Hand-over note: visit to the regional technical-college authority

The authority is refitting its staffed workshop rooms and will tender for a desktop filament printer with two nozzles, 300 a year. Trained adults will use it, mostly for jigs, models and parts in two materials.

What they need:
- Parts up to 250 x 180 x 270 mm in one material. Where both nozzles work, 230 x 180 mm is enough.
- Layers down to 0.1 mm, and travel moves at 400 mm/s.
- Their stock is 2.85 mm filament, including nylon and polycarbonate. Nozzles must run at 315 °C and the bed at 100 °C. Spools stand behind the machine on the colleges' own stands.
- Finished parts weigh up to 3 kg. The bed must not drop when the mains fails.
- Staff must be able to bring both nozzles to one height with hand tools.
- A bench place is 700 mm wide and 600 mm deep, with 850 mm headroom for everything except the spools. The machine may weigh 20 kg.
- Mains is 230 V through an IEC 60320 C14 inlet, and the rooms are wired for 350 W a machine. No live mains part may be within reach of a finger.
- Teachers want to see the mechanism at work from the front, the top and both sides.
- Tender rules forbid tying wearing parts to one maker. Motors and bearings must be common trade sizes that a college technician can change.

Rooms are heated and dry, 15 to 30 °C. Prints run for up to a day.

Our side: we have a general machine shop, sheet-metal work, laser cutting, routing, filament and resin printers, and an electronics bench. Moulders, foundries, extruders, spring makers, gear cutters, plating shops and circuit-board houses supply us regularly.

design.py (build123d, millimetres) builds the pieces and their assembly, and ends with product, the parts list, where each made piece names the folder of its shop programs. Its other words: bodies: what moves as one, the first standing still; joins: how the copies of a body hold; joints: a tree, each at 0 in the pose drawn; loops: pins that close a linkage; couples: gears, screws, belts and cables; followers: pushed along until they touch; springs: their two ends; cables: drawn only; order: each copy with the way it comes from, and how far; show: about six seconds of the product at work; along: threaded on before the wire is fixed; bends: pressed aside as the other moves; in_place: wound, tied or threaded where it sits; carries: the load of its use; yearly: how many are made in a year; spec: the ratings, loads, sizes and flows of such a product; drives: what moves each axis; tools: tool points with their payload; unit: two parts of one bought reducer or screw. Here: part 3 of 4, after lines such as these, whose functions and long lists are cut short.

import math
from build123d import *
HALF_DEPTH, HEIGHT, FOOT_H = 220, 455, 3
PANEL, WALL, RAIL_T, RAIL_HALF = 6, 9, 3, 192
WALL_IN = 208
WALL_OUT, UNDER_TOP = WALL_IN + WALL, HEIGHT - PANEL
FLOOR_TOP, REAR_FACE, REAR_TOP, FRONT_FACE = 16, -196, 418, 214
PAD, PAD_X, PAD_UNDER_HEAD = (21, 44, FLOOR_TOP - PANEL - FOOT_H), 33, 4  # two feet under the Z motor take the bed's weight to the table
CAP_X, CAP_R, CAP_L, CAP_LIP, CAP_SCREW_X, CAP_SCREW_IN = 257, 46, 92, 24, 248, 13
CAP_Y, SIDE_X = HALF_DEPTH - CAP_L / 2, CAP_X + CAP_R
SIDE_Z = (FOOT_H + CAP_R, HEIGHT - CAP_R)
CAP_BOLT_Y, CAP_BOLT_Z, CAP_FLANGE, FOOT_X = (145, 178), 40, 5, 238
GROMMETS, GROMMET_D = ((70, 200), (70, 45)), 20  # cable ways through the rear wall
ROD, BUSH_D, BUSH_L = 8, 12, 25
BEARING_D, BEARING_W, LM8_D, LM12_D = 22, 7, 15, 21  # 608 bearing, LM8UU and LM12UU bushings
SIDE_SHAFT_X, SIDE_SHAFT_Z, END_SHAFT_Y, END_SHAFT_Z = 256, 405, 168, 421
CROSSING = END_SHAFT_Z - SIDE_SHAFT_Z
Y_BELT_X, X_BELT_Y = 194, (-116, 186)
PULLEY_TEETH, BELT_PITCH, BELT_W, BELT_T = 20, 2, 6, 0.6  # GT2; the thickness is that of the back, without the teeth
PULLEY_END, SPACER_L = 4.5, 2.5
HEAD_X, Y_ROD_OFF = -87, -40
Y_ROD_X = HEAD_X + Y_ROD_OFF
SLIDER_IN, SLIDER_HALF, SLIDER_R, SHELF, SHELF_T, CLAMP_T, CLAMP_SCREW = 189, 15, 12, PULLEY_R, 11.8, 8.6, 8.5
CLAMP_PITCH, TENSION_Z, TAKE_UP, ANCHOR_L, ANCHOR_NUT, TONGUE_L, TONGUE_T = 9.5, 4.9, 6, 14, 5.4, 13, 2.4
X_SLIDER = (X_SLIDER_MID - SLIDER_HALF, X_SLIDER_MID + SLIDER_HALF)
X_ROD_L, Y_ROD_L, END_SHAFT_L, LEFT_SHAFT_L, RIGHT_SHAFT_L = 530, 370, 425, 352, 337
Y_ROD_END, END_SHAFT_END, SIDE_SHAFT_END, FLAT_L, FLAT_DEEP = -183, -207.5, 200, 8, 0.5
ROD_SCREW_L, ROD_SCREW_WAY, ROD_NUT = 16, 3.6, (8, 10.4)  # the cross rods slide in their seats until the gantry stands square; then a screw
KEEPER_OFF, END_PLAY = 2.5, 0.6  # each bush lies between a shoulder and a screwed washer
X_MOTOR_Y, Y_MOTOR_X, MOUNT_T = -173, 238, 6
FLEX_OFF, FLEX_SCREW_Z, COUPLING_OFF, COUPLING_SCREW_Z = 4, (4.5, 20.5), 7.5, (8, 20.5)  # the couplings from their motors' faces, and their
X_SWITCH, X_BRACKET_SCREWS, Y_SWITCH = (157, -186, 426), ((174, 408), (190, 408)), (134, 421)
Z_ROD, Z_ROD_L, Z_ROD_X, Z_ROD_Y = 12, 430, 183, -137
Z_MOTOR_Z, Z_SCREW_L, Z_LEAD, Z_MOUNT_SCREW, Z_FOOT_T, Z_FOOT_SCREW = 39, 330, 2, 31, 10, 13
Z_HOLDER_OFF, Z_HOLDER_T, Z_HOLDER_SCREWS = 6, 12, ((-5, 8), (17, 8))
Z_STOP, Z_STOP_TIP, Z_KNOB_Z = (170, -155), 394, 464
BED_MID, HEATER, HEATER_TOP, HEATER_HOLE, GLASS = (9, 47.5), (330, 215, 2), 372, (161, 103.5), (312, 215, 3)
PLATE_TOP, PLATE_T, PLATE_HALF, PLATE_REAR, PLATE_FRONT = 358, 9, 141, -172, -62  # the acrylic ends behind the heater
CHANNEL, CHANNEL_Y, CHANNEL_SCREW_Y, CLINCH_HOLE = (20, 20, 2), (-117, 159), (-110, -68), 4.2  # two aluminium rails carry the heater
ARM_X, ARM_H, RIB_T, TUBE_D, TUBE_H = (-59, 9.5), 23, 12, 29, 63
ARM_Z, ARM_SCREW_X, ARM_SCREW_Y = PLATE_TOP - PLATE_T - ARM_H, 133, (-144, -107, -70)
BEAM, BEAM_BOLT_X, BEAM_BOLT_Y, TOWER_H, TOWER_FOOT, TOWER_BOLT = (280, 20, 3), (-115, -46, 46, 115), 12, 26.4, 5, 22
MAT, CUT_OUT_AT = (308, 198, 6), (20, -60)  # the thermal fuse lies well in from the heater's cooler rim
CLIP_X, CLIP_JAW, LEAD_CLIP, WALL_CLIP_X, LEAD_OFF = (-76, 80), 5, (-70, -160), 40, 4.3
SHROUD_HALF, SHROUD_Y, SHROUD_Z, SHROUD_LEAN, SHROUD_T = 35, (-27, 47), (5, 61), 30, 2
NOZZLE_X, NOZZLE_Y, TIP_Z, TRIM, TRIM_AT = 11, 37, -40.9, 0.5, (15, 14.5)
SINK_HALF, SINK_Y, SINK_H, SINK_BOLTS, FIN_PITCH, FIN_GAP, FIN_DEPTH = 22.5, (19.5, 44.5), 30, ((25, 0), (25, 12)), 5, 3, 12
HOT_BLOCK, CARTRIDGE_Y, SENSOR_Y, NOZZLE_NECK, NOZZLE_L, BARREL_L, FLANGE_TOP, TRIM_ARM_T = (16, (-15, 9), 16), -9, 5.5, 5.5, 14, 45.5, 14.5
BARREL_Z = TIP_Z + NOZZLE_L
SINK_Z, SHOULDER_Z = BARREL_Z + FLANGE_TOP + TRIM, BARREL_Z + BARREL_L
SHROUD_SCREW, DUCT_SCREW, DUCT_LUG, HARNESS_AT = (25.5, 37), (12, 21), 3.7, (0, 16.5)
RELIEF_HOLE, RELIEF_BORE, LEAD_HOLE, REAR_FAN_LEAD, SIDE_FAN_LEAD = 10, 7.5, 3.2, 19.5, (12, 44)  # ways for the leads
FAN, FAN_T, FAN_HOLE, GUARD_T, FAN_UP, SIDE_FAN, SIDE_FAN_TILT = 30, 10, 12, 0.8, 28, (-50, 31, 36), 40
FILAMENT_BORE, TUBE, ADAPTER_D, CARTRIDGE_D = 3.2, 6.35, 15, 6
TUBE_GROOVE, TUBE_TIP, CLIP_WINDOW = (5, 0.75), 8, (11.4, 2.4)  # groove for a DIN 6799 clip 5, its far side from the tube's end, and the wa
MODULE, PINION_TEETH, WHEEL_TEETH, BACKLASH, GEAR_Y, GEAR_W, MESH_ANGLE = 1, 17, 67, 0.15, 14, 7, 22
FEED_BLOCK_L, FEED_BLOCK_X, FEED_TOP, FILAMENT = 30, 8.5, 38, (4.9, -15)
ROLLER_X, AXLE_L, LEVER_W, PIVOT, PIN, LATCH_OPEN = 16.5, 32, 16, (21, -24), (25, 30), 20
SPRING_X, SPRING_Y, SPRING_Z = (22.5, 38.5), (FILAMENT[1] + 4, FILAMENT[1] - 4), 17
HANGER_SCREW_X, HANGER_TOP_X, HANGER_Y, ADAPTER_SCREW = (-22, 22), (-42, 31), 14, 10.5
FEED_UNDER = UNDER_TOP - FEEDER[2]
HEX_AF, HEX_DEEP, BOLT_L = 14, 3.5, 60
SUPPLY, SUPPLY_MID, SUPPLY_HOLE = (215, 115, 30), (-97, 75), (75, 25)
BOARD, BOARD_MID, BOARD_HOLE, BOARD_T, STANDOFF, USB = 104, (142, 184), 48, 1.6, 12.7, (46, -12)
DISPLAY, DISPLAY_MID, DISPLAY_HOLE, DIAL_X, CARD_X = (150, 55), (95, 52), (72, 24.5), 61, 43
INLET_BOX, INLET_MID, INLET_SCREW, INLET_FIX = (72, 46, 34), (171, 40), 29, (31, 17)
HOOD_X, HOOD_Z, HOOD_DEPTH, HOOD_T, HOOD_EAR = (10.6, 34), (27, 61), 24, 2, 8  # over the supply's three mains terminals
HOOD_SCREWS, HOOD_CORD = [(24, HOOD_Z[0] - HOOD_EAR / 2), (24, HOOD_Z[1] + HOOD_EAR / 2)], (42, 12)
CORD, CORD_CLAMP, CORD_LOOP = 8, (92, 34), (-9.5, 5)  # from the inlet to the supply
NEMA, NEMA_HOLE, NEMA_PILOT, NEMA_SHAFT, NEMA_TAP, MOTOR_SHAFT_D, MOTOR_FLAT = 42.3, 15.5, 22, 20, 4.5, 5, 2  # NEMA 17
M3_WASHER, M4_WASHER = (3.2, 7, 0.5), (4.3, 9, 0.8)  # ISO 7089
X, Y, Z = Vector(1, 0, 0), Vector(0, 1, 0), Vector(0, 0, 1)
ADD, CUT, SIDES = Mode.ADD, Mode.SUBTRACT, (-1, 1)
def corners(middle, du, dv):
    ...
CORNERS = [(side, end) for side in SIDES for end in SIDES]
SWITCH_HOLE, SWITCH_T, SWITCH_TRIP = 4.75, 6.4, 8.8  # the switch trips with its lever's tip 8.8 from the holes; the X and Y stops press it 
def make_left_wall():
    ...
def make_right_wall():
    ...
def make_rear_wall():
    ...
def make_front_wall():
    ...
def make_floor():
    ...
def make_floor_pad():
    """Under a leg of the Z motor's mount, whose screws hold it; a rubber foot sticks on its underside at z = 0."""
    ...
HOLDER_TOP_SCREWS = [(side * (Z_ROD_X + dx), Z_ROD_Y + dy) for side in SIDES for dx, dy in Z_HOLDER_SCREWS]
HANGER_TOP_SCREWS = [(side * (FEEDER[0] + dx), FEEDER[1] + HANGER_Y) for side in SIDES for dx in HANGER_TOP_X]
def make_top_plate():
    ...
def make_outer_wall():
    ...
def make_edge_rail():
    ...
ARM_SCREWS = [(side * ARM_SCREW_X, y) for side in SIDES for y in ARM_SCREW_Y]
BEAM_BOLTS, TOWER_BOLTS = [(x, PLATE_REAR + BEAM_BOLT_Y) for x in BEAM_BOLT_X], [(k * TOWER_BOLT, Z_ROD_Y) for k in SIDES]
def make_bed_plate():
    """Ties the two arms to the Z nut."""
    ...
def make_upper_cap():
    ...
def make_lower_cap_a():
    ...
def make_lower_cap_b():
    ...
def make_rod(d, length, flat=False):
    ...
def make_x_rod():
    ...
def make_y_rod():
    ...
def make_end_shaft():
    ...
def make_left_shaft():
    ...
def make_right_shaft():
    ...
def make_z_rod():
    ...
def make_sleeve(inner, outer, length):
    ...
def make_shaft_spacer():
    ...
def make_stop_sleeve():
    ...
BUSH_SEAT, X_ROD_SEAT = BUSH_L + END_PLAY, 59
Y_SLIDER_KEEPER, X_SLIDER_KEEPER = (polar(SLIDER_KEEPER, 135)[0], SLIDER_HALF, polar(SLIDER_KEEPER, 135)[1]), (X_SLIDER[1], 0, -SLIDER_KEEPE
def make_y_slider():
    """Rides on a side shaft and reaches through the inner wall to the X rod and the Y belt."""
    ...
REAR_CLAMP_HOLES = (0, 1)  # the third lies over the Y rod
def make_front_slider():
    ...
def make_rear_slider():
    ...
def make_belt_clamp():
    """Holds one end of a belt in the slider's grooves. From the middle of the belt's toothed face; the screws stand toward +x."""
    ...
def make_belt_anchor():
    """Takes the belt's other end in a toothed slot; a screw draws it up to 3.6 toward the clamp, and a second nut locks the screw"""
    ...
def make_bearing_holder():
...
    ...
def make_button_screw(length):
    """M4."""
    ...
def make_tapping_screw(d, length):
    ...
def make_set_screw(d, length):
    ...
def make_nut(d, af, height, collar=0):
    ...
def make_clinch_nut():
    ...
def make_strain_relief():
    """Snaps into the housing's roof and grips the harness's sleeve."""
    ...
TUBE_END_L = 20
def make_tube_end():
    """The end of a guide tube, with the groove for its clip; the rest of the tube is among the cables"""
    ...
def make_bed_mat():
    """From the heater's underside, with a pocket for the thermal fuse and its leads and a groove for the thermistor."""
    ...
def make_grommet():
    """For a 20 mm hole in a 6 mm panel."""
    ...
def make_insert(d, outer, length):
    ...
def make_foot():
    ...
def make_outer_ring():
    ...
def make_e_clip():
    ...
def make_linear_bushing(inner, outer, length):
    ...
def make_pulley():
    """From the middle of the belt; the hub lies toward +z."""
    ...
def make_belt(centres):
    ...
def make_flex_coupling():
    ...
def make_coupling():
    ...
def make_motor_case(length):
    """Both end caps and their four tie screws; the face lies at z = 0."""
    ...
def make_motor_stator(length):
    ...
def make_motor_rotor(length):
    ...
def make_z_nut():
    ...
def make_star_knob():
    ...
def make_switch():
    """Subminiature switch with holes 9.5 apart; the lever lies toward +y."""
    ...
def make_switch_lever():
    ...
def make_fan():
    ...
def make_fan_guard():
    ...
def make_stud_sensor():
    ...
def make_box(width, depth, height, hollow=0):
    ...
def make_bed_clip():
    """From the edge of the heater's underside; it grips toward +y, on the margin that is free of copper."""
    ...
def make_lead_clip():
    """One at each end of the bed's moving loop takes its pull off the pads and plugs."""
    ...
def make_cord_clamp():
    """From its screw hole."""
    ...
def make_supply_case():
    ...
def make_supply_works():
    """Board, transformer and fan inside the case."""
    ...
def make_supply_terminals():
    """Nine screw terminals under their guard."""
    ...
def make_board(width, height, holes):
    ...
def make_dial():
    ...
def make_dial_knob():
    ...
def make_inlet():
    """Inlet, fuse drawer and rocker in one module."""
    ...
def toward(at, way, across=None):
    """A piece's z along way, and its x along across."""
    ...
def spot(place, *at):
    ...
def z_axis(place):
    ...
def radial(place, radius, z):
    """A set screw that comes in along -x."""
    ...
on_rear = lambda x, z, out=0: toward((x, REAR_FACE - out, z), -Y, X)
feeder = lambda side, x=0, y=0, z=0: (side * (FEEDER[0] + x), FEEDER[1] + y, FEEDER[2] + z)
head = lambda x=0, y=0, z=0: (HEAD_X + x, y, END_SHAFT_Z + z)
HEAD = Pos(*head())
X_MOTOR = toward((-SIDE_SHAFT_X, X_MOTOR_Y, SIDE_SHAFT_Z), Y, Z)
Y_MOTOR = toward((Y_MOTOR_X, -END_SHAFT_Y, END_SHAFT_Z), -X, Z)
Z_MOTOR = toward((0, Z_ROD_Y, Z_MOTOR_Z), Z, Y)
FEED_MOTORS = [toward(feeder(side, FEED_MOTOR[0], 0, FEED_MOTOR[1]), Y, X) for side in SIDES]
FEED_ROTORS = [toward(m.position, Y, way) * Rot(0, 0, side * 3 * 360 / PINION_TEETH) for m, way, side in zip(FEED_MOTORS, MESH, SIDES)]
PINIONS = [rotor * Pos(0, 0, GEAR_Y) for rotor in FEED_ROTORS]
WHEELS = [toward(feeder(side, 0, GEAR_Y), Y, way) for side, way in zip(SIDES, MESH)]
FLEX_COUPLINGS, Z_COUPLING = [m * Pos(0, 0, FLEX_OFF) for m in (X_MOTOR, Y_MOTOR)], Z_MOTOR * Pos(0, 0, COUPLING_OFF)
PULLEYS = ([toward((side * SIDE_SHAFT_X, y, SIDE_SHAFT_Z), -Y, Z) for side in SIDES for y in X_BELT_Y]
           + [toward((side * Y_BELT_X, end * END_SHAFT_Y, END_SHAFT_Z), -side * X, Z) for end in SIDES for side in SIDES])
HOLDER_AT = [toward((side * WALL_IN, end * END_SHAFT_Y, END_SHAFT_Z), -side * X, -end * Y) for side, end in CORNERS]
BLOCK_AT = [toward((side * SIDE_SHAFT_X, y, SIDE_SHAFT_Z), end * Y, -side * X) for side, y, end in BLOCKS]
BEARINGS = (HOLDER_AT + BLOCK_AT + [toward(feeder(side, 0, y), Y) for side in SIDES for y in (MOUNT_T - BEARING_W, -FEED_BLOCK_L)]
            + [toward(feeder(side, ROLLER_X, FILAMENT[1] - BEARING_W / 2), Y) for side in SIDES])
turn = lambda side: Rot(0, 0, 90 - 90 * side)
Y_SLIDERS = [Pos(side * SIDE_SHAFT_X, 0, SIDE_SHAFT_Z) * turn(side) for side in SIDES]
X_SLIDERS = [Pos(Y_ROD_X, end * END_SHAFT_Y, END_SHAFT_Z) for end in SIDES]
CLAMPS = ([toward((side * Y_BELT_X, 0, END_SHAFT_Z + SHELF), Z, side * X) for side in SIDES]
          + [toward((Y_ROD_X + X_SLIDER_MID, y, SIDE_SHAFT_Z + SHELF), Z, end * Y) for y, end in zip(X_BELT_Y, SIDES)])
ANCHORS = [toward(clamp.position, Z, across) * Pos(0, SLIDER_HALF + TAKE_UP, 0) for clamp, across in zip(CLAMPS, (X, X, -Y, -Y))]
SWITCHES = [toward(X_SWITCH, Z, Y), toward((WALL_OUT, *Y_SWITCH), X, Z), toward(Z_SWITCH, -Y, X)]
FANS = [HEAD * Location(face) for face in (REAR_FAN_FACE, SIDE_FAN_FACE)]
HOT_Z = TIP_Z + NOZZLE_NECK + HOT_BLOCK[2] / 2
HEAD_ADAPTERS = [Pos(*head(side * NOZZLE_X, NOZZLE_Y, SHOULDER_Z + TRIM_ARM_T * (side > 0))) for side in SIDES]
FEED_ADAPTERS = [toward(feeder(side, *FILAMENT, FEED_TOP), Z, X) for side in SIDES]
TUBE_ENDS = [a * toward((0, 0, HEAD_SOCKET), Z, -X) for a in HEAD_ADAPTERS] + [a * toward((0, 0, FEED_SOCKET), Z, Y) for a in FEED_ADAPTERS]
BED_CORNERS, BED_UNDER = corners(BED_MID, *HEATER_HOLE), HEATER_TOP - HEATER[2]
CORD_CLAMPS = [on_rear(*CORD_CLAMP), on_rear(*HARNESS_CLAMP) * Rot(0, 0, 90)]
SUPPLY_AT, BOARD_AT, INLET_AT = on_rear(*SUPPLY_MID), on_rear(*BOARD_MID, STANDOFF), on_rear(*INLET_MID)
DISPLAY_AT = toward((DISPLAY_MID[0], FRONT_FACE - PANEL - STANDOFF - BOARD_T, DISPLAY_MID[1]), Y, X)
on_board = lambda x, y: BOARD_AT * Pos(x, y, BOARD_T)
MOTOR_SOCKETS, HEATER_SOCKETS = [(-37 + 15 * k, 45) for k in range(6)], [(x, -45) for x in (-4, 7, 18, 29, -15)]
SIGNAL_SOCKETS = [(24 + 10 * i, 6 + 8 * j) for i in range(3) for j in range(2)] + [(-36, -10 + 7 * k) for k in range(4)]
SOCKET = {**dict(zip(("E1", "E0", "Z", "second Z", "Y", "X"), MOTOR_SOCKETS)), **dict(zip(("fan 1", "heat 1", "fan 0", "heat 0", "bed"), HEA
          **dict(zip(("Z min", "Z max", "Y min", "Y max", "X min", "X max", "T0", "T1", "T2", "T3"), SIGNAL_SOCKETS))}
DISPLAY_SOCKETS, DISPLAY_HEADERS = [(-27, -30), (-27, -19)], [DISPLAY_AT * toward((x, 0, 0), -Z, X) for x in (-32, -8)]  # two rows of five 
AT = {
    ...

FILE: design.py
    "Keeper": ([s * toward(Y_SLIDER_KEEPER, Y) for s in Y_SLIDERS] + [s * toward(X_SLIDER_KEEPER, X) for s in X_SLIDERS] + [HEAD * toward(X_BUSHING_KEEPER, X), HEAD * toward(Y_BUSHING_KEEPER, -Y)]
               + [Pos(side * (Z_ROD_X + ARM_KEEPER[0]), Z_ROD_Y + ARM_KEEPER[1], ARM_Z + TUBE_H) for side in SIDES]),
    "Coupling motor screw": [radial(c, MOTOR_FLAT + 6, FLEX_SCREW_Z[0]) for c in FLEX_COUPLINGS] + [radial(Z_COUPLING, MOTOR_FLAT + 6, COUPLING_SCREW_Z[0])],
    "Coupling shaft screw": [radial(c, ROD / 2 - FLAT_DEEP + 4, FLEX_SCREW_Z[1]) for c in FLEX_COUPLINGS] + [radial(Z_COUPLING, ROD / 2 + 4, COUPLING_SCREW_Z[1])],
    "Clamp screw": [c * Pos(CLAMP_SCREW, k * CLAMP_PITCH, CLAMP_T) for c, holes in zip(CLAMPS, (SIDES, SIDES, REAR_CLAMP_HOLES, SIDES)) for k in holes],
    "Tension screw": [a * toward((0, -TAKE_UP - 2 * SLIDER_HALF, TENSION_Z), -Y) for a in ANCHORS],
    "Tension nut": [a * toward((0, y, TENSION_Z), Y, X) for y in (ANCHOR_NUT, -TAKE_UP) for a in ANCHORS],
    "Switch screw": [s * Pos(k * SWITCH_HOLE, 0, SWITCH_T) for s in SWITCHES[::2] for k in SIDES],
    "Y switch screw": [SWITCHES[1] * Pos(k * SWITCH_HOLE, 0, SWITCH_T) for k in SIDES],
    "Bracket screw": [on_rear(*p) for p in X_BRACKET_SCREWS],
    "Hanging screw": [Pos(x, y, HEIGHT) for x, y in HOLDER_TOP_SCREWS + HANGER_TOP_SCREWS],
    "Arm screw": [Pos(x, y, PLATE_TOP) for x, y in ARM_SCREWS],
    "Rail screw": [Pos(x, y, PLATE_TOP) for x in CHANNEL_X.values() for y in CHANNEL_SCREW_Y],
    "Beam screw": [toward((x, y, PLATE_TOP - PLATE_T), -Z) for x, y in BEAM_BOLTS],
    "Tower screw": [toward((x, y, PLATE_TOP - PLATE_T), -Z) for x, y in TOWER_BOLTS],
    "Plate nut": [toward((x, y, PLATE_TOP + t), Z, Y) for bolts, t in ((BEAM_BOLTS, BEAM[2]), (TOWER_BOLTS, TOWER_FOOT)) for x, y in bolts],
    "Z nut screw": [Pos(x, Z_ROD_Y + y, PLATE_TOP + TOWER_H + 3.5) for x, y in NUT_SCREWS],
    "Levelling screw": [Pos(x, y, HEATER_TOP) for x, y in BED_CORNERS],
    "Levelling nut": [toward((x, y, PLATE_TOP - CHANNEL[2]), -Z) for x, y in BED_CORNERS],
    "Sink screw": [toward(head(side * CHEEK_X, y, z), side * X) for side in SIDES for y, z in SINK_BOLTS],
    "Barrel screw": [toward(head(side * (NOZZLE_X + SHANK_R + 6), NOZZLE_Y, SINK_Z + BARREL_SCREW_Z), side * X) for side in SIDES],
    "Cartridge screw": [toward(head(side * NOZZLE_X, NOZZLE_Y + HOT_BLOCK[1][0], HOT_Z), -Y) for side in SIDES],
    "Nozzle sensor": [toward(head(side * (NOZZLE_X + HOT_BLOCK[0] / 2), NOZZLE_Y + SENSOR_Y, HOT_Z), side * X) for side in SIDES],
    "Housing screw": [Pos(*head(side * SHROUD_SCREW[0], SHROUD_SCREW[1], SHROUD_Z[1])) for side in SIDES],
    "Trim screw": [Pos(*head(*TRIM_AT, SHROUD_Z[1]))],
    "Duct screw": [toward(head(-SHROUD_HALF - DUCT_LUG, *DUCT_SCREW), -X)],
    "Fan screw": [f * Pos(u, v, FAN_T + GUARD_T) for f in FANS for u, v in corners((0, 0), FAN_HOLE, FAN_HOLE)],
    "Pinion screw": [radial(p, 7, -PINION_HUB[1] / 2) for p in PINIONS],
    "Hanger screw": [toward(feeder(side, x, 0, FEED_UNDER - 4), -Y) for side in SIDES for x in HANGER_SCREW_X],
    "Adapter screw": [a * Pos(0, k * ADAPTER_SCREW, 3) for a in FEED_ADAPTERS for k in SIDES],
    "Pivot washer": [toward(feeder(side, PIVOT[0], y, PIVOT[1]), way) for y, way in ((LATCH_Y - LATCH_T - 0.1, -Y), (MOUNT_T, Y)) for side in SIDES],
    "Bolt nut": [toward(feeder(side, 0, -FEED_BLOCK_L - SPACER_L), -Y) for side in SIDES],
    "Supply screw": [toward((x, REAR_FACE + PANEL, z), Y) for x, z in corners(SUPPLY_MID, *SUPPLY_HOLE)],
    "Board screw": [on_board(*p) for p in corners((0, 0), BOARD_HOLE, BOARD_HOLE)] + [DISPLAY_AT * toward((*p, 0), -Z) for p in corners((0, 0), *DISPLAY_HOLE)],
    "Board spacer": [BOARD_AT * toward((*p, 0), -Z) for p in corners((0, 0), BOARD_HOLE, BOARD_HOLE)] + [DISPLAY_AT * Pos(*p, BOARD_T) for p in corners((0, 0), *DISPLAY_HOLE)],
    "Cord screw": [clamp * Pos(0, 0, 2) for clamp in CORD_CLAMPS],
    "Cover screw": [on_rear(*p, HOOD_T) for p in HOOD_SCREWS],
    "Inlet screw": [INLET_AT * Pos(k * INLET_SCREW, 0, INLET_BOX[2] + 3) for k in SIDES] + [INLET_AT * toward((k * INLET_FIX[0], k * INLET_FIX[1], -PANEL), -Z) for k in SIDES],
}
AT["Cap insert"] = [p * Pos(0, 0, -PANEL) for p in AT["Cap screw"]]
AT["Keeper screw"] = [p * Pos(0, 0, M3_WASHER[2]) for p in AT["Keeper"]]
AT["Pivot screw"], AT["Pivot nut"] = ([p * Pos(0, 0, M4_WASHER[2]) for p in washers] for washers in (AT["Pivot washer"][:2], AT["Pivot washer"][2:]))
Z_MOTOR_L, AXIS_MOTOR_L, FEED_MOTOR_L = 34, 40, 48


def copies(name, piece):
    return [place * piece for place in AT[name]]


if __name__ == "__main__":
    m4x20, m3x10, t29x13, t35x13, t35x16 = make_cap_screw(4, 20), make_cap_screw(3, 10), make_tapping_screw(2.9, 13), make_tapping_screw(3.5, 13), make_tapping_screw(3.5, 16)
    m4_nut, m4x10, m4x6_set, t29x10 = make_nut(4, 7, 3.2, 1.8), make_cap_screw(4, 10), make_set_screw(4, 6), make_tapping_screw(2.9, 9.5)
    m3x8, m3x16, m3_nut, m4x20_button, t35x19 = make_cap_screw(3, 8), make_cap_screw(3, ROD_SCREW_L), make_nut(3, 5.5, 2.4), make_button_screw(20), make_tapping_screw(3.5, 19)
    each = lambda piece, places: [place * piece for place in places]
    assembly = Compound(children=[
        Pos(0, 0, FLOOR_TOP - PANEL) * make_floor(),  # Floor-1
        toward((0, REAR_FACE + PANEL, 0), -Y, X) * make_rear_wall(),  # Rear wall-1
        toward((0, FRONT_FACE, 0), -Y, X) * make_front_wall(),  # Front wall-1
        toward((-WALL_OUT, 0, 0), X, Y) * make_left_wall(),  # Left wall-1
        toward((WALL_IN, 0, 0), X, Y) * make_right_wall(),  # Right wall-1
        Pos(0, 0, UNDER_TOP) * make_top_plate(),  # Top plate-1
        *each(make_outer_wall(), [toward((side * (SIDE_X - PANEL), 0, 0), side * X, side * Y) for side in SIDES]),  # Outer wall
        *each(make_edge_rail(), [Pos(side * (WALL_IN + WALL / 2), 0, UNDER_TOP - RAIL_T) for side in SIDES]),  # Edge rail
        *each(make_upper_cap(), [Pos(side * CAP_X, end * CAP_Y, SIDE_Z[1]) * turn(side) for side, end in CORNERS]),  # Upper cap
        *each(make_lower_cap_a(), [Pos(side * CAP_X, -side * CAP_Y, SIDE_Z[0]) * turn(side) for side in SIDES]),  # Lower cap A
        *each(make_lower_cap_b(), [Pos(side * CAP_X, side * CAP_Y, SIDE_Z[0]) * turn(-side) for side in SIDES]),  # Lower cap B
        *each(make_floor_pad(), [Pos(side * PAD_X, Z_ROD_Y, FOOT_H) * turn(side) for side in SIDES]),  # Floor pad
        *each(make_foot(), [Pos(side * FOOT_X, end * CAP_Y, FOOT_H) for side, end in CORNERS] + [Pos(side * PAD_X, Z_ROD_Y, FOOT_H) for side in SIDES]),  # Foot
        *copies("Frame screw", m4x20),  # Frame screw
        *copies("Frame nut", m4_nut),  # Frame nut
        *copies("Top screw", m4x20),  # Top screw
        *copies("Top nut", m4_nut),  # Top nut
        *copies("Tie screw", m3x16),  # Tie screw
        *copies("Tie nut", m3_nut),  # Tie nut
        *copies("Cap bolt", m4x20),  # Cap bolt
        *copies("Cap nut", m4_nut),  # Cap nut
        *copies("Cap screw", m3x10),  # Cap screw
        *copies("Cap insert", make_insert(3, 4, 4)),  # Cap insert
        *copies("Floor screw", t35x13),  # Floor screw
        *copies("Pad screw", t35x19),  # Pad screw
        *copies("Hanging screw", t35x13),  # Hanging screw

        *each(make_end_shaft(), [toward((END_SHAFT_END, end * END_SHAFT_Y, END_SHAFT_Z), X, Z) for end in SIDES]),  # End shaft
        toward((-SIDE_SHAFT_X, SIDE_SHAFT_END, SIDE_SHAFT_Z), -Y, Z) * make_left_shaft(),  # Left shaft-1
        toward((SIDE_SHAFT_X, SIDE_SHAFT_END, SIDE_SHAFT_Z), -Y) * make_right_shaft(),  # Right shaft-1
        toward((-X_ROD_L / 2, 0, END_SHAFT_Z), X) * make_x_rod(),  # X rod-1
        toward((Y_ROD_X, Y_ROD_END, SIDE_SHAFT_Z), Y) * make_y_rod(),  # Y rod-1
        *each(make_y_slider(), Y_SLIDERS),  # Y slider
        X_SLIDERS[0] * make_rear_slider(),  # Rear slider-1
        X_SLIDERS[1] * make_front_slider(),  # Front slider-1
        *each(make_sleeve(ROD + 0.04, BUSH_D, BUSH_L), [s * toward((0, SLIDER_HALF - BUSH_SEAT, 0), Y) for s in Y_SLIDERS] + [s * toward((X_SLIDER[1] - BUSH_SEAT, 0, 0), X) for s in X_SLIDERS]),  # Slider bush
        *copies("Rod screw", m3x16),  # Rod screw
        *copies("Rod nut", m3_nut),  # Rod nut
        *copies("Keeper", make_sleeve(*M3_WASHER)),  # Keeper
        *copies("Keeper screw", make_tapping_screw(2.2, 6.5)),  # Keeper screw
        *each(make_belt_clamp(), CLAMPS),  # Belt clamp
        *copies("Clamp screw", make_tapping_screw(2.9, 16)),  # Clamp screw
        *each(make_belt_anchor(), ANCHORS),  # Belt anchor
        *copies("Tension screw", make_cap_screw(3, 45)),  # Tension screw
        *copies("Tension nut", m3_nut),  # Tension nut
        *each(make_pulley(), PULLEYS),  # Pulley
        *copies("Pulley screw", make_set_screw(3, 4)),  # Pulley screw
        *each(make_belt(2 * SIDE_SHAFT_X), [toward((0, y, SIDE_SHAFT_Z), Y, X) for y in X_BELT_Y]),  # X belt
        *each(make_belt(2 * END_SHAFT_Y), [toward((side * Y_BELT_X, 0, END_SHAFT_Z), X, Y) for side in SIDES]),  # Y belt
        *each(make_bearing_holder(), HOLDER_AT),  # Bearing holder
        *each(make_bearing_block(), BLOCK_AT),  # Bearing block
        *each(make_outer_ring(), BEARINGS),  # Outer ring
        *each(make_sleeve(ROD, 12.5, BEARING_W), BEARINGS),  # Inner ring
        *each(make_shaft_spacer(), [p * Pos(0, 0, BEARING_W) for p in HOLDER_AT] + [p * Pos(0, 0, -SPACER_L) for p in BLOCK_AT] + [toward(feeder(side, 0, -FEED_BLOCK_L), -Y) for side in SIDES]),  # Shaft spacer
        PULLEYS[4] * Pos(0, 0, 11.5) * make_stop_sleeve(),  # Stop sleeve-1
        *copies("Holder screw", t35x16),  # Holder screw
        *copies("Block screw", m4x20),  # Block screw
        *copies("Mount nut", m4_nut),  # Mount nut
        Pos(X_MOTOR.position) * make_x_motor_mount(),  # X motor mount-1
        Pos(Y_MOTOR.position) * make_y_motor_mount(),  # Y motor mount-1
        Pos(Z_MOTOR.position) * make_z_motor_mount(),  # Z motor mount-1
        *copies("Y mount screw", make_cap_screw(4, 40)),  # Y mount screw
        *each(make_motor_case(AXIS_MOTOR_L), [X_MOTOR, Y_MOTOR]),  # Axis motor case
        *each(make_motor_stator(AXIS_MOTOR_L), [X_MOTOR, Y_MOTOR]),  # Axis motor stator
        *each(make_motor_rotor(AXIS_MOTOR_L), [X_MOTOR, Y_MOTOR]),  # Axis motor rotor
        Z_MOTOR * make_motor_case(Z_MOTOR_L),  # Z motor case-1
        Z_MOTOR * make_motor_stator(Z_MOTOR_L),  # Z motor stator-1
        Z_MOTOR * make_motor_rotor(Z_MOTOR_L),  # Z motor rotor-1
        *copies("Motor screw", m3x10),  # Motor screw
        *each(make_flex_coupling(), FLEX_COUPLINGS),  # Flexible coupling
        Z_COUPLING * make_coupling(),  # Coupling-1
        *copies("Coupling motor screw", m4x6_set),  # Coupling motor screw
        *copies("Coupling shaft screw", make_set_screw(4, 4)),  # Coupling shaft screw
        *each(make_switch(), SWITCHES),  # Home switch
        *each(make_switch_lever(), SWITCHES),  # Switch lever
        Pos(X_SWITCH) * make_switch_bracket(),  # Switch bracket-1
        *copies("Switch screw", make_tapping_screw(2.2, 13)),  # Switch screw
        *copies("Y switch screw", make_cap_screw(2, 12)),  # Y switch screw
        *copies("Bracket screw", t29x13),  # Bracket screw

        *each(make_z_rod(), [Pos(side * Z_ROD_X, Z_ROD_Y, FLOOR_TOP) for side in SIDES]),  # Z rod
        *each(make_z_rod_foot(), [Pos(side * Z_ROD_X, Z_ROD_Y, FLOOR_TOP) for side in SIDES]),  # Z rod foot
        Pos(-Z_ROD_X, Z_ROD_Y, UNDER_TOP - Z_HOLDER_T) * make_left_rod_holder(),  # Left rod holder-1
        Pos(Z_ROD_X, Z_ROD_Y, UNDER_TOP - Z_HOLDER_T) * make_right_rod_holder(),  # Right rod holder-1
        Z_COUPLING * Pos(0, 0, 15) * make_rod(8, Z_SCREW_L),  # Z screw-1
        Pos(0, Z_ROD_Y, PLATE_TOP + TOWER_H) * make_z_nut(),  # Z nut-1
        *copies("Z nut screw", t29x10),  # Z nut screw
        Pos(*Z_STOP, Z_KNOB_Z) * make_star_knob(),  # Z stop knob-1
        Pos(*Z_STOP, HEIGHT) * make_knob_spring(),  # Knob spring-1
        Pos(*Z_STOP, UNDER_TOP - 4.7) * make_nut(5, 8, 4.7),  # Z stop nut-1
        Pos(-Z_ROD_X, Z_ROD_Y, ARM_Z) * make_left_arm(),  # Left arm-1
        Pos(Z_ROD_X, Z_ROD_Y, ARM_Z) * make_right_arm(),  # Right arm-1
        *each(make_linear_bushing(Z_ROD, LM12_D, LM12_L), [Pos(side * Z_ROD_X, Z_ROD_Y, ARM_Z + TUBE_H - ARM_SEAT + k * LM12_L) for side in SIDES for k in (0, 1)]),  # Z bushing
        Pos(0, 0, PLATE_TOP - PLATE_T) * make_bed_plate(),  # Bed plate-1
        Pos(0, PLATE_REAR, PLATE_TOP) * make_bed_beam(),  # Bed beam-1
        Pos(0, Z_ROD_Y, PLATE_TOP) * make_nut_tower(),  # Nut tower-1
        *each(make_bed_rail(), [toward((x, 0, PLATE_TOP), -Z, Y) for x in CHANNEL_X.values()]),  # Bed rail
        *copies("Arm screw", t35x19),  # Arm screw
        *copies("Rail screw", t35x19),  # Rail screw
        *copies("Beam screw", m4x20_button),  # Beam screw
        *copies("Tower screw", m4x20_button),  # Tower screw
        *copies("Plate nut", m4_nut),  # Plate nut
        *copies("Levelling nut", make_clinch_nut()),  # Levelling nut
        *each(make_bed_spring(), [Pos(x, y, PLATE_TOP) for x, y in BED_CORNERS]),  # Bed spring
        *copies("Levelling screw", make_cap_screw(3, 20)),  # Levelling screw
        Pos(*BED_MID, BED_UNDER) * make_heater_plate(),  # Heater plate-1
        Pos(*BED_MID, BED_UNDER) * make_bed_mat(),  # Bed mat-1
        Pos(*BED_MID, HEATER_TOP) * make_box(*GLASS),  # Glass-1
        *each(make_bed_clip(), [toward((x, BED_MID[1] + end * GLASS[1] / 2, BED_UNDER), Z, -end * X) for end in SIDES for x in CLIP_X]),  # Bed clip
        toward((*BED_MID, BED_UNDER), -Z, X) * make_box(4, 8, 2),  # Bed sensor-1
        Pos(*CUT_OUT_AT) * toward((*BED_MID, BED_UNDER), -Z, X) * make_box(7, 20, 4),  # Bed cut-out-1
        *each(make_lead_clip(), [Pos(*LEAD_CLIP, PLATE_TOP - PLATE_T), toward((WALL_CLIP_X, REAR_FACE + PANEL, GROMMETS[0][1]), -Y, Z)]),  # Lead clip
        *each(make_grommet(), [toward((x, REAR_FACE, z), Y) for x, z in GROMMETS]),  # Grommet

        HEAD * make_carriage(),  # Carriage-1
        *each(make_linear_bushing(ROD, LM8_D, LM8_L), [toward(head(CHEEK_X - X_BUSHING_SEAT + k * (LM8_L + BUSHING_GAP)), X) for k in (0, 1)]),  # X bushing
        toward(head(CHEEK_X - X_BUSHING_SEAT + LM8_L), X) * make_bushing_spacer(),  # Bushing spacer-1
        toward(head(Y_ROD_OFF, Y_BUSH_Y[0] + END_PLAY, -CROSSING), Y) * make_linear_bushing(ROD, LM8_D, LM8_LONG),  # Y bushing-1
        Pos(*head(z=SINK_Z)) * make_heat_sink(),  # Heat sink-1
        *copies("Sink screw", make_cap_screw(3, 12)),  # Sink screw
        *each(make_heat_break(), [Pos(*head(side * NOZZLE_X, NOZZLE_Y, BARREL_Z)) for side in SIDES]),  # Heat break
        *copies("Barrel screw", m4x6_set),  # Barrel screw
        *each(make_heater_block(), [Pos(*head(side * NOZZLE_X, NOZZLE_Y, TIP_Z + NOZZLE_NECK)) for side in SIDES]),  # Heater block
        *each(make_nozzle(), [Pos(*head(side * NOZZLE_X, NOZZLE_Y, TIP_Z)) for side in SIDES]),  # Nozzle
        *each(make_rod(CARTRIDGE_D, 20), [toward(head(side * (NOZZLE_X - HOT_BLOCK[0] / 2), NOZZLE_Y + CARTRIDGE_Y, HOT_Z), side * X) for side in SIDES]),  # Cartridge
        *copies("Cartridge screw", make_set_screw(3, 3)),  # Cartridge screw
        *copies("Nozzle sensor", make_stud_sensor()),  # Nozzle sensor
        toward(head(NOZZLE_X, NOZZLE_Y, SHOULDER_Z), Z, (TRIM_AT[0] - NOZZLE_X, TRIM_AT[1] - NOZZLE_Y, 0)) * make_trim_arm(),  # Trim arm-1
        Pos(*head(*TRIM_AT, SHOULDER_Z + TRIM_ARM_T)) * make_trim_spring(),  # Trim spring-1
        *copies("Trim screw", make_cap_screw(4, 45)),  # Trim screw
        *each(make_head_adapter(), HEAD_ADAPTERS),  # Head adapter
        *each(make_insert(6, INSERT_D, ADAPTER_THREAD), [a * Rot(180, 0, 0) for a in HEAD_ADAPTERS]),  # Adapter insert
        *each(make_tube_end(), TUBE_ENDS),  # Tube end
        *each(make_e_clip(), [end * Pos(0, 0, TUBE_TIP - TUBE_GROOVE[1]) for end in TUBE_ENDS]),  # Tube clip
        HEAD * make_head_housing(),  # Head housing-1
        *copies("Housing screw", t29x13),  # Housing screw
        Pos(*head(*HARNESS_AT, SHROUD_Z[1])) * make_strain_relief(),  # Strain relief-1
        HEAD * make_fan_duct(),  # Fan duct-1
        *copies("Duct screw", t29x10),  # Duct screw
        *each(make_fan(), FANS),  # Fan
        *each(make_fan_guard(), [f * Pos(0, 0, FAN_T) for f in FANS]),  # Fan guard
        *copies("Fan screw", make_tapping_screw(2.2, 16)),  # Fan screw

        Pos(*feeder(-1)) * make_left_housing(),  # Left housing-1
        Pos(*feeder(1)) * make_right_housing(),  # Right housing-1
        Pos(*feeder(-1)) * make_left_hanger(),  # Left hanger-1
        Pos(*feeder(1)) * make_right_hanger(),  # Right hanger-1
        *copies("Hanger screw", t29x13),  # Hanger screw
        *each(make_motor_case(FEED_MOTOR_L), FEED_MOTORS),  # Feed motor case
        *each(make_motor_stator(FEED_MOTOR_L), FEED_MOTORS),  # Feed motor stator
        *each(make_motor_rotor(FEED_MOTOR_L), FEED_ROTORS),  # Feed motor rotor
        *each(make_pinion(), PINIONS),  # Pinion
        *copies("Pinion screw", make_set_screw(3, 5)),  # Pinion screw
        *each(make_feed_wheel(), WHEELS),  # Feed wheel
        *each(make_toothed_bolt(), [w * Pos(0, 0, GEAR_W - HEX_DEEP) for w in WHEELS]),  # Toothed bolt
        *copies("Bolt nut", make_nut(8, 13, 6.8, 2.4)),  # Bolt nut
        *each(make_idler_lever(), [Pos(*feeder(side, 0, FILAMENT[1])) * turn(side) for side in SIDES]),  # Idler lever
        *each(make_rod(ROD, AXLE_L), [toward(feeder(side, ROLLER_X, -1), -Y) for side in SIDES]),  # Roller axle
        *each(make_idler_spring(), [toward(feeder(side, SPRING_X[0], y, SPRING_Z), side * X) for side in SIDES for y in SPRING_Y]),  # Idler spring
        Pos(*feeder(-1)) * make_left_latch(),  # Left latch-1
        Pos(*feeder(1)) * make_right_latch(),  # Right latch-1
        *copies("Pivot screw", make_cap_screw(4, 50)),  # Pivot screw
        *copies("Pivot washer", make_sleeve(*M4_WASHER)),  # Pivot washer
        *copies("Pivot nut", m4_nut),  # Pivot nut
        *each(make_rod(4, 50), [toward(feeder(side, PIN[0], LATCH_Y - LATCH_T - 9, PIN[1]), Y) for side in SIDES]),  # Latch pin
        *each(make_pin_knob(), [toward(feeder(side, PIN[0], LATCH_Y - LATCH_T, PIN[1]), -Y) for side in SIDES]),  # Pin knob
        *each(make_feeder_adapter(), FEED_ADAPTERS),  # Feeder adapter
        *copies("Adapter screw", t29x13),  # Adapter screw

        SUPPLY_AT * make_supply_case(),  # Supply case-1
        SUPPLY_AT * make_supply_works(),  # Supply works-1
        SUPPLY_AT * make_supply_terminals(),  # Supply terminals-1
        *copies("Supply screw", m4x10),  # Supply screw
        BOARD_AT * make_board(BOARD, BOARD, (BOARD_HOLE, BOARD_HOLE)),  # Controller-1
        *each(make_box(12.5, 7, 10, 1), [on_board(*p) for p in MOTOR_SOCKETS]),  # Motor socket
        *each(make_box(10, 9, 13, 1), [on_board(*p) for p in HEATER_SOCKETS]),  # Heater socket
        *each(make_box(8, 5, 9, 0.8), [on_board(*p) for p in SIGNAL_SOCKETS]),  # Signal socket
        *each(make_box(20, 9, 9, 1), [on_board(*p) for p in DISPLAY_SOCKETS]),  # Display socket
        *each(make_box(7, 7, 1), [on_board(-34 + 17 * k, 31) for k in range(5)]),  # Stepper driver
        on_board(-4, -4) * make_box(14, 14, 1.4),  # Processor-1
        on_board(-52, -24) * make_box(22, 32, 14),  # Power plug-1
        on_board(*USB) * make_box(16, 12, 11),  # USB socket-1
        on_board(-44, 24) * make_rod(12.5, 22),  # Bulk capacitor-1
        on_board(-32, -47) * make_box(19, 5, 17),  # Blade fuse-1
        DISPLAY_AT * make_board(*DISPLAY, DISPLAY_HOLE),  # Display board-1
        DISPLAY_AT * Pos(-12, 0, BOARD_T) * make_box(97, 40, 9),  # Display-1
        *each(make_box(20, 9, 9, 1), DISPLAY_HEADERS),  # Display header
        DISPLAY_AT * Pos(CARD_X, 0, BOARD_T) * make_box(3, 13.4, 12, 1),  # Card socket-1
        DISPLAY_AT * Pos(DIAL_X, 0, BOARD_T) * make_dial(),  # Dial-1
        DISPLAY_AT * Pos(DIAL_X, 0, BOARD_T + 20) * make_dial_knob(),  # Dial knob-1
        *copies("Board spacer", make_sleeve(3.2, 6, STANDOFF)),  # Board spacer
        *copies("Board screw", make_cap_screw(3, 20)),  # Board screw
        INLET_AT * make_inlet_box(),  # Inlet box-1
        INLET_AT * make_inlet_liner(),  # Inlet liner-1
        INLET_AT * Pos(0, 0, INLET_BOX[2]) * make_inlet(),  # Inlet-1
        *copies("Inlet screw", t29x13),  # Inlet screw
        on_rear(0, 0) * make_terminal_cover(),  # Terminal cover-1
        *copies("Cover screw", m3x8),  # Cover screw
        *each(make_cord_clamp(), CORD_CLAMPS),  # Cord clamp
        *copies("Cord screw", m3x8),  # Cord screw
    ])


# ================================================================ product
def named(piece, *numbers):
    return [f"{piece}-{n}" for n in numbers or range(1, len(AT[piece]) + 1)]


def made(material, finish, *names, **more):
    return {name: {"folder": name.lower().replace(" ", "_"), "material": material, "finish": finish, **more} for name in names}


def standard(size, finish, *names):
    return {name: {"bought": size, "finish": finish} for name in names}


def unit(title, material, finish, grams, **more):
    return {"bought": title, "material": material, "finish": finish, "grams": grams, **more}


def thread(male, d, pitch, start, end):
    return {"male": male, "d": d, "pitch": pitch, "from": list(start), "to": list(end)}


def motor(name, title, grams):
    face = [thread(False, 3, 0.5, (x, y, 0), (x, y, -NEMA_TAP)) for x, y in corners((0, 0), NEMA_HOLE, NEMA_HOLE)]
    return {f"{name} case": unit(title, "aluminium", "aluminium", grams[0], threads=face), f"{name} stator": unit(title, "steel", "#2c2d2f paint", grams[1]), f"{name} rotor": unit(title, "steel", "steel", grams[2])}


def motor_parts(name, n):
    return [f"{name} {part}-{n}" for part in ("case", "stator", "rotor")]


def put(names, way, travel=60):
    return {"put": [names] if isinstance(names, str) else names, "from": [round(v, 4) + 0 for v in way], "travel": travel}


def drive_in(piece, *numbers, travel=30):
    """Fasteners go in along their own axes, those of one direction in one step."""
    ways = {}
    for n in numbers or range(1, len(AT[piece]) + 1):
        ways.setdefault(tuple(round(v, 4) + 0 for v in z_axis(AT[piece][n - 1])), []).append(f"{piece}-{n}")
    return [put(names, way, travel) for way, names in ways.items()]


def bearing(n):
    return [f"Outer ring-{n}", f"Inner ring-{n}"]


def joint(name, kind, on, moves, at, axis, **more):
    return {"name": name, "type": kind, "on": on, "moves": moves, "at": list(at), "axis": list(axis), **more}


def cable(d, finish, *runs):
    """Runs are a body's name and the points that it carries."""
    points = [(run[0], Vector(p)) for run in runs for p in run[1:]]
    steps = [(b[1] - a[1]).normalized() for a, b in zip(points, points[1:])]
    ways = [steps[0], *((a + b).normalized() for a, b in zip(steps, steps[1:])), steps[-1]]
    return {"d": d, "finish": finish, "through": [[body, [round(v, 2) for v in p], [round(v, 3) for v in way]] for (body, p), way in zip(points, ways)]}


def twin(lead, *apart):
    """Two cores side by side."""
    return [{**lead, "through": [[body, [round(v + k * dv / 2, 2) for v, dv in zip(p, apart)], way] for body, p, way in lead["through"]]} for k in SIDES]


def plug(socket, height):
    """The last two points of a lead that ends in a socket of the controller."""
    return spot(on_board(*socket), 0, 0, height + 12), spot(on_board(*socket), 0, 0, height / 3)


ORANGE, PALE, BLACK, ZINC, DARK = "#f7931e plastic", "#e4e2de plastic", "black plastic", "zinc steel", "blackened steel"
PSU = "enclosed power supply 115/230 V to 24 V 14.6 A 350 W with fan, earth terminal and terminal guard"
RAMBO = "RAMBo 1.2 controller board 24 V with its LCD adapter: five 2 A stepper drivers; fuses of 15 A for the bed, 5 A for the motors, and 5 A for nozzles, fans and logic together"
LCD, LEAD_SCREW, SWITCH = "20 x 4 LCD panel 5 V with dial and card slot", "lead screw Tr8x2 x 330 with brass flange nut", "lever micro switch 5 V 0.1 A"
HANDS = [(1, -1, "Left"), (2, 1, "Right")]
CONTROLLER = (["Controller-1", "Processor-1", "Power plug-1", "USB socket-1", "Bulk capacitor-1", "Blade fuse-1"] + named("Motor socket", *range(1, 7))
              + named("Heater socket", *range(1, 6)) + named("Signal socket", *range(1, 11)) + named("Stepper driver", *range(1, 6)) + named("Display socket", 1, 2))
PANEL_PARTS = ["Display board-1", "Display-1", "Dial-1", "Card socket-1", *named("Display header", 1, 2)]
LOWER_CAPS = ["Lower cap B-1", "Lower cap A-1", "Lower cap A-2", "Lower cap B-2"]
DEGREES_A_MM = 360 / (PULLEY_TEETH * BELT_PITCH)


def hot_end(n):
    return [f"{part}-{n}" for part in ("Heat break", "Heater block", "Nozzle", "Cartridge", "Cartridge screw", "Nozzle sensor", "Head adapter", "Adapter insert", "Tube end", "Tube clip")]


def pulley_screws(*pulleys):
    return [n + k * len(PULLEYS) for k in (0, 1) for n in pulleys]


def belt_ends(n):
    return [f"{part}-{n}" for part in ("Belt clamp", "Belt anchor", "Tension screw")] + named("Tension nut", n, n + 4) + named("Clamp screw", 2 * n - 1, 2 * n)


def keepers(*numbers):
    return named("Keeper", *numbers) + named("Keeper screw", *numbers)


def keep(*numbers):
    return drive_in("Keeper", *numbers) + drive_in("Keeper screw", *numbers)


def on_shaft(shaft, pulleys, rings):
    return [shaft, *named("Pulley", *pulleys), *named("Pulley screw", *pulley_screws(*pulleys)), *named("Inner ring", *rings), *named("Shaft spacer", *rings)]


def rod_locks(*numbers):
    return named("Rod screw", *numbers) + named("Rod nut", *numbers)


def coupling(n, body):
    return [body, f"Coupling motor screw-{n}", f"Coupling shaft screw-{n}"]


def mount_motor(n, parts, mount, way):
    return [{"put": parts}, put(mount, way), *drive_in("Motor screw", *range(4 * n - 3, 4 * n + 1))]


def wall_steps(n, side, hand):
    """An inner wall gets its lower caps and the top plate's nuts on the bench."""
    ends, bolts = (2 * n - 1, 2 * n), range(4 * n - 3, 4 * n + 1)
    return [*({"group": f"corner {k}", "steps": [{"put": [LOWER_CAPS[k - 1]]}, put(f"Foot-{k}", -Z), *drive_in("Cap insert", 3 + 2 * k)]} for k in ends),
            {"group": f"wall {n}", "steps": [{"put": [f"{hand} wall-1"]}, *(put(f"@corner {k}", side * X) for k in ends), *drive_in("Cap bolt", *bolts), *drive_in("Cap nut", *bolts, travel=12),
                                             put(named("Top nut", *ends), side * X, 20)]}]


def raise_wall(n, side):
    k = 7 * n - 7
    return [put(f"@wall {n}", side * X), put(named("Frame nut", k + 1, k + 2, k + 3), Y, 20), put(named("Frame nut", k + 4, k + 5), -Y, 20), put(named("Frame nut", k + 6, k + 7), Z, 20),
            *drive_in("Frame screw", *range(k + 1, k + 8))]


def side_steps(n, side, hand):
    """A side shaft goes on with its slider, pulleys and both bearings."""
    rear, front, k = 2 * n - 1, 2 * n, 4 * n - 4
    return [{"group": f"side {n}", "steps": [
        {"put": [f"Y slider-{n}"]}, put(f"Slider bush-{n}", side * Y), *keep(n), put(f"Rod nut-{n}", side * Y, 25), put(f"{hand} shaft-1", Y, 200), put(f"Pulley-{rear}", -Y), put(f"Pulley-{front}", Y),
        *drive_in("Pulley screw", *pulley_screws(rear, front)), put(f"Shaft spacer-{4 + rear}", -Y), put(f"@block {rear}", -Y), put(f"Shaft spacer-{4 + front}", Y), put(f"@block {front}", Y)]},
        put(f"@side {n}", side * X, 90), put(named("Mount nut", k + 1, k + 2), Y, 30), *drive_in("Block screw", *range(k + 1, k + 5)), *drive_in("Mount nut", k + 3, k + 4, travel=12)]


def feeder_steps(n, side, hand):
    k = 2 * n - 1
    return [
        {"group": f"idler {n}", "steps": [{"put": [f"Idler lever-{n}"]}, put(bearing(12 + n), side * X)]},
        {"group": f"latch {n}", "steps": [{"put": [f"{hand} latch-1"]}, put(named("Idler spring", k, k + 1), -side * X, 40), put(f"@idler {n}", -side * X, 50), put(f"Roller axle-{n}", Y)]},
        {"group": f"pin {n}", "steps": [{"put": [f"Pin knob-{n}"]}, put(f"Latch pin-{n}", Y)]},
        {"group": f"feeder {n}", "steps": [
            {"put": [f"{hand} housing-1"]}, put(bearing(8 + k), Y), put(bearing(9 + k), -Y), put(f"{hand} hanger-1", Y), *drive_in("Hanger screw", k, k + 1),
            put(motor_parts("Feed motor", n), -Y), *drive_in("Motor screw", *range(9 + 4 * n, 13 + 4 * n)), put(f"Pinion-{n}", Y), *drive_in("Pinion screw", n, travel=12),
            {"put": [f"@latch {n}"], "path": [[side * 9, 0, 0], [0, -60, 0]]}, *drive_in("Pivot washer", n, n + 2), *drive_in("Pivot screw", n, travel=60), *drive_in("Pivot nut", n), put(f"@pin {n}", -Y),
            put(f"Feed wheel-{n}", Y), put(f"Toothed bolt-{n}", Y, 80), put(f"Shaft spacer-{8 + n}", -Y), *drive_in("Bolt nut", n),
            put(f"Feeder adapter-{n}", Z), *drive_in("Adapter screw", k, k + 1)]},
    ]


def hot_end_steps(n, side):
    return {"group": f"hot end {n}", "steps": [{"put": [f"Heater block-{n}"]}, put(f"Nozzle-{n}", -Z), put(f"Heat break-{n}", Z), put(f"Cartridge-{n}", side * X),
                                               *drive_in("Cartridge screw", n), *drive_in("Nozzle sensor", n)]}


# Ways of the cables. The head's wires and the second guide tube run together in spiral wrap.
# The arch and the bed's loop hang free, and shift as head and bed move; their points are tied to one body or the other
ARCH_HEAD, ARCH_FRAME = [(-83, 18, 558), (-72, 10, 631), (-48, -15, 685)], [(28, -130, 728), (87, -220, 705), (122, -256, 655), (146, -266, 560)]
DOWN = [(154, -272, 470), (168, -282, 400), (176, -266, 350), (186, -226, 320), *(spot(CORD_CLAMPS[1], dx, *CORD_LOOP) for dx in (12, -10)), (188, -216, 256), (180, -236, 240)]
SLEEVE = [(-200, -213, 300), (-202, -211, 245), (-192, -213, 180), (-156, -218, 146), (-92, -220, 142), (-16, -217, 148), (40, -216, 165)]
THROUGH_ROOF = [head(*HARNESS_AT, SHROUD_Z[1] + dz) for dz in (-5, 16)]
UNDER_PLATE, BEHIND_BED = PLATE_TOP - PLATE_T - LEAD_OFF, (REAR_FACE + PANEL + PLATE_REAR) / 2
LOOP_BED, LOOP_FRAME = (LEAD_CLIP[0], BEHIND_BED, 326), [(-68, BEHIND_BED, 230), (-44, BEHIND_BED, 172), (-8, BEHIND_BED, 180), (16, BEHIND_BED - 2, 198)]


def shifted(points, dx=0, dy=0, dz=0):
    return [(x + dx, y + dy, z + dz) for x, y, z in points]


def head_lead(d, finish, dx, dy, inside, fan_out, socket):
    """From a part in the head, through the strain relief, over the arch and through the clamp on the rear wall to its socket."""
    return cable(d, finish, ("head", *(head(*p) for p in inside), *shifted(THROUGH_ROOF + ARCH_HEAD, dx, dy)), ("frame", *shifted(ARCH_FRAME + DOWN, dx, dy), *fan_out, *socket))


def bed_lead(d, finish, k, start, fan_out, socket):
    """From under the bed, in a free loop midway between the bed and the rear wall, and through that wall."""
    (x, z), wall, apart = GROMMETS[0], REAR_FACE + PANEL, 3 * k
    clipped = [(LEAD_CLIP[0] + apart + dx, LEAD_CLIP[1] + dy, UNDER_PLATE) for dx, dy in ((16, 44), (0, 14), (0, -8))]
    return cable(d, finish, ("bed", *start, *clipped, (LEAD_CLIP[0] + 2 * k, BEHIND_BED + 3, UNDER_PLATE - 5), *shifted([LOOP_BED], 1.4 * k)),
                 ("frame", *shifted(LOOP_FRAME, 1.4 * k, 0, 1.4 * k), *((WALL_CLIP_X + dx, wall + LEAD_OFF, z + apart) for dx in (-10, 10)),
                  *shifted([(x - 8, wall + 6, z), (x, wall - 1, z), (x, REAR_FACE - 5, z), (x + 1, -218, z - 4)], dz=apart), *fan_out, *socket))


def terminal(k, out=0):
    return spot(SUPPLY_AT, SUPPLY[0] / 2 - 12 + out, 9.5 * k, 16.5)


CORD_WAY = [*(spot(INLET_AT, x, 0, CORD / 2) for x in (-20, -42)), *(spot(CORD_CLAMPS[0], dx, *CORD_LOOP) for dx in (10, -10)), *(spot(on_rear(0, 0), HOOD_X[1] + dx, *HOOD_CORD) for dx in (10, -5))]
DISPLAY_WAY = [(76, 150, 38), (76, 120, 23), (76, 60, 20), (76, 0, 20), (76, -60, 20), (76, -115, 22), (74, -166, 34), (70, -186, 47), (70, -201, 47), (82, -225, 34), (128, -248, 10), (150, -272, 5), (116, -288, 5),
               (80, -270, 30), (66, -255, 85), (86, -250, 135)]
PADS = [(BED_MID[0] + x, BED_MID[1] + y, BED_UNDER) for x, y in HEATER_PADS]
tube_mouth = lambda n: [spot(TUBE_ENDS[n - 1], 0, 0, TUBE_END_L + dz) for dz in (0, 16)]
CABLES = [
    cable(TUBE, "white plastic", ("frame", *tube_mouth(3), (-159, -245, 586), (-143, -225, 656), (-133, -190, 695), (-121, -120, 724)), ("head", (-98, 8, 675), head(-NOZZLE_X, 35, 170), *tube_mouth(1)[::-1])),
    cable(TUBE, "white plastic", ("frame", *tube_mouth(4), *shifted(ARCH_FRAME[::-1], 1, 3)), ("head", *shifted(ARCH_HEAD[:0:-1], 1, 3), head(NOZZLE_X - 1, 33, 140), *tube_mouth(2)[::-1])),
    cable(RELIEF_BORE, "#2a2b2e plastic", ("head", *THROUGH_ROOF, *ARCH_HEAD[:2])),
    cable(14, "#b4bfd6 plastic", ("head", (-80, 20, 585), *ARCH_HEAD[1:]), ("frame", *ARCH_FRAME, DOWN[0])),
    cable(CORD, "#a9adb8 plastic", ("frame", ARCH_FRAME[-1], *DOWN)),
    *[core for side, finish, output in zip(SIDES, ("red silicone", "grey silicone"), ("heat 1", "heat 0")) for core in twin(
        head_lead(1.5, finish, 1.5 * side, -0.8, [(21 * side, 25.8, HOT_Z), (19 * side, 18, HOT_Z + 1), (9 * side, 14, -21), (1.8 * side, 13.8, -4), (1.8 * side, 13.8, 14)],
                  [(161 + 14 * side, -252, 190), (159 + 12 * side, -250, 148)], plug(SOCKET[output], 13)), 1.4, 0, 0.8)],
    *[core for side, sensor in zip(SIDES, ("T1", "T0")) for core in twin(
        head_lead(1, "white silicone", 1.2 * side, 1, [(22 * side, 40.6, HOT_Z), (25 * side, 33, -25), (24 * side, 23, -23), (14 * side, 17.5, -19), (1.2 * side, 16.4, -2), (1.2 * side, 16.4, 14)],
                  [(140, -250, 215), (112, -244, 182 - 4 * side)], plug(SOCKET[sensor], 9)), 1, 0, 0.5)],
    *twin(head_lead(1, BLACK, 0, -2.4, [spot(Location(REAR_FAN_FACE), 0, y, z) for y, z in ((FAN / 2, 4), (REAR_FAN_LEAD - 1, 3.5), (REAR_FAN_LEAD, 0), (REAR_FAN_LEAD, -6))] + [(0, 11, 47)],
                    [(141, -256, 185), (137, -252, 146)], plug(SOCKET["fan 1"], 13)), 1, 0, 0),
    *twin(head_lead(1, BLACK, 0, 2.4, [spot(Location(SIDE_FAN_FACE), -FAN / 2, 0, 5), spot(Location(SIDE_FAN_FACE), -FAN / 2 - 4, -3, 5), *((x, *SIDE_FAN_LEAD) for x in (-38, -20)), (-5, 17, 48)],
                    [(165, -250, 190), (162, -248, 146)], plug(SOCKET["fan 0"], 13)), 0, 1, 0.5),
    cable(4, BLACK, ("frame", spot(X_MOTOR, -NEMA / 2, 0, -35), (-255, -210, 368), (-240, -226, 345), (-212, -230, 328), *SLEEVE, (72, -232, 215), (100, -252, 236), (140, -264, 234), (172, -254, 229), *plug(SOCKET["X"], 10))),
    cable(11, "black rubber", ("frame", *SLEEVE)),
    cable(5, "black rubber", ("frame", (-100, -269, 418), (-88, -268, 412), (-88, -252, 375), (-96, -228, 289), (-94, -222, 187), (-65, -226, 150), (40, -224, 158), (66, -240, 205), (92, -248, 232), *plug(SOCKET["E1"], 10))),
    cable(4, "#b5764a plastic", ("frame", (100, -269, 418), (92, -268, 412), (97, -260, 385), (118, -245, 330), (124, -244, 275), (121, -246, 240), *plug(SOCKET["E0"], 10))),
    cable(4, BLACK, ("frame", spot(Y_MOTOR, 0, -NEMA / 2, -35), (268, -202, 416), (281, -209, 345), (270, -226, 296), (227, -234, 288), (192, -246, 254), (170, -246, 236), *plug(SOCKET["Y"], 10))),
    cable(4, "#3f8f7a plastic", ("frame", (0, Z_ROD_Y - NEMA / 2, 20), (4, -170, 21), (35, -176, 30), (63, -178, 38), (70, -190, 41), (70, -201, 41), (66, -222, 56), (76, -246, 140), (112, -258, 222), *plug(SOCKET["Z"], 10))),
    *twin(cable(1.3, "#c8a23c plastic", ("frame", spot(SWITCHES[0], 0, -6.4, 3.2), (178, -188, 430), (196, -199, 431), (203, -200.5, 412), (203, -201, 360), (198, -222, 270), (189, -238, 205), *plug(SOCKET["X min"], 9))), 0.6, 0, 1.3),
    *twin(cable(1.5, BLACK, ("frame", spot(SWITCHES[1], 0, -6.4, 3.2), (228, 152, 422), (246, 150, 428), (274, 122, 426), (287, 50, 414), (290, -50, 400), (284, -130, 376), (285, -205, 335), (266, -229, 290),
                     (225, -238, 270), (188, -242, 205), *plug(SOCKET["Y min"], 9))), 1.5, 0, 0.6),
    cable(9, "#2a2b2e plastic", ("bed", LOOP_BED), ("frame", *LOOP_FRAME)),
    bed_lead(2.6, "red silicone", 0.5, [(BED_MID[0] + CUT_OUT_AT[0], BED_MID[1] + CUT_OUT_AT[1] - 10, BED_UNDER - 2.4), (29, -46, BED_UNDER - 2.4), (29, -54, 366), (27, -58, 352), (20, -68, UNDER_PLATE)],
             [(50, -238, 170), (85, -252, 140), (118, -248, 136)], shifted(plug(SOCKET["bed"], 13), -2)),
    cable(2.6, "red silicone", ("bed", (BED_MID[0] + CUT_OUT_AT[0] - 3.5, BED_MID[1] + CUT_OUT_AT[1] + 6, BED_UNDER - 2.4), *shifted(PADS[1:], 2, 18, -2.4), *shifted(PADS[1:], 0, 6, -2.4), PADS[1])),
    bed_lead(2.6, BLACK, -1.5, [PADS[0], (3, -56, 362), (2, -58, 351), (-6, -68, UNDER_PLATE)], [(54, -236, 174), (88, -248, 146), (122, -246, 140)], shifted(plug(SOCKET["bed"], 13), 2)),
    *twin(bed_lead(1, "white silicone", -0.5, [(BED_MID[0], BED_MID[1] - dy, BED_UNDER - 1.2) for dy in (4, 30, 55, 80, 90, 98)] + [(9, -56, 364), (9, -58, 351), (3, -69, UNDER_PLATE)],
                   [(48, -232, 200), (78, -246, 190)], plug(SOCKET["T2"], 9)), 1, 0, 0.4),
    *twin(bed_lead(1.3, "#c8a23c plastic", 1.5, [spot(SWITCHES[2], 0, -6.4, 3.2), (162, -157, 358), *((x, y, UNDER_PLATE) for x, y in ((148, -159), (118, -154), (66, -112), (0, -102)))],
                   [(52, -236, 210), (110, -256, 200), (156, -244, 192)], plug(SOCKET["Z min"], 9)), 0.9, 0.9, 0),
    *[cable(4.5, "#8d929b plastic", ("frame", spot(header, 0, 0, 3), spot(header, 0, 0, 20), *shifted(DISPLAY_WAY, 2.4 * k), *plug(socket, 9))) for k, header, socket in zip(SIDES, DISPLAY_HEADERS, DISPLAY_SOCKETS)],
    *[cable(2.6 if pole < -1 else 2.4, finish, ("frame", terminal(k), terminal(k, 22), (44 - 2 * k, -216, 118 + 7 * k), spot(on_board(-52, -24), -25, 5 * pole, 7), spot(on_board(-52, -24), -11, 5 * pole, 7)))
      for finish, poles in ((BLACK, {-1: -2.5, 0: -0.5, 1: 1.5}), ("#b02a22 plastic", {2: -1.5, 3: 0.5, 4: 2.5})) for k, pole in poles.items()],
    *[cable(2.4, finish, ("frame", spot(INLET_AT, 0, 7 * k, 14), spot(INLET_AT, -7, 6 * k, 6), *shifted(CORD_WAY, dz=2.5 * k), terminal(k - 3, 16), terminal(k - 3)))
      for k, finish in ((-1, "#5b3a22 plastic"), (0, "#27508f plastic"), (1, "#6f9a2c plastic"))],
    cable(CORD, BLACK, ("frame", *CORD_WAY)),
]

product = {
    "name": "Airwolf AW3D two-nozzle desktop filament printer",
    "yearly": 300,
    "pieces": {
        **made("acrylic", "clear", "Front wall", "Left wall", "Right wall", "Top plate", "Outer wall", "Bed plate"),
        **made("acrylic", "#141618 plastic", "Floor", "Rear wall"),
        **made("acrylic", ORANGE, "Edge rail"),
        **made("ABS", ORANGE, "Upper cap", "Lower cap A", "Lower cap B", "Y slider", "Rear slider", "Front slider", "Belt clamp", "Belt anchor", "Bearing holder", "Bearing block", "Shaft spacer", "Stop sleeve",
               "X motor mount", "Y motor mount", "Z motor mount", "Switch bracket", "Z rod foot", "Left rod holder", "Right rod holder", "Left arm", "Right arm", "Nut tower",
               "Left housing", "Right housing", "Left hanger", "Right hanger", "Idler lever", "Left latch", "Right latch", "Pin knob", "Inlet box", "Floor pad"),
        **made("ABS V0", BLACK, "Inlet liner", "Terminal cover"),
        **made("ASA", PALE, "Head housing", "Fan duct"),
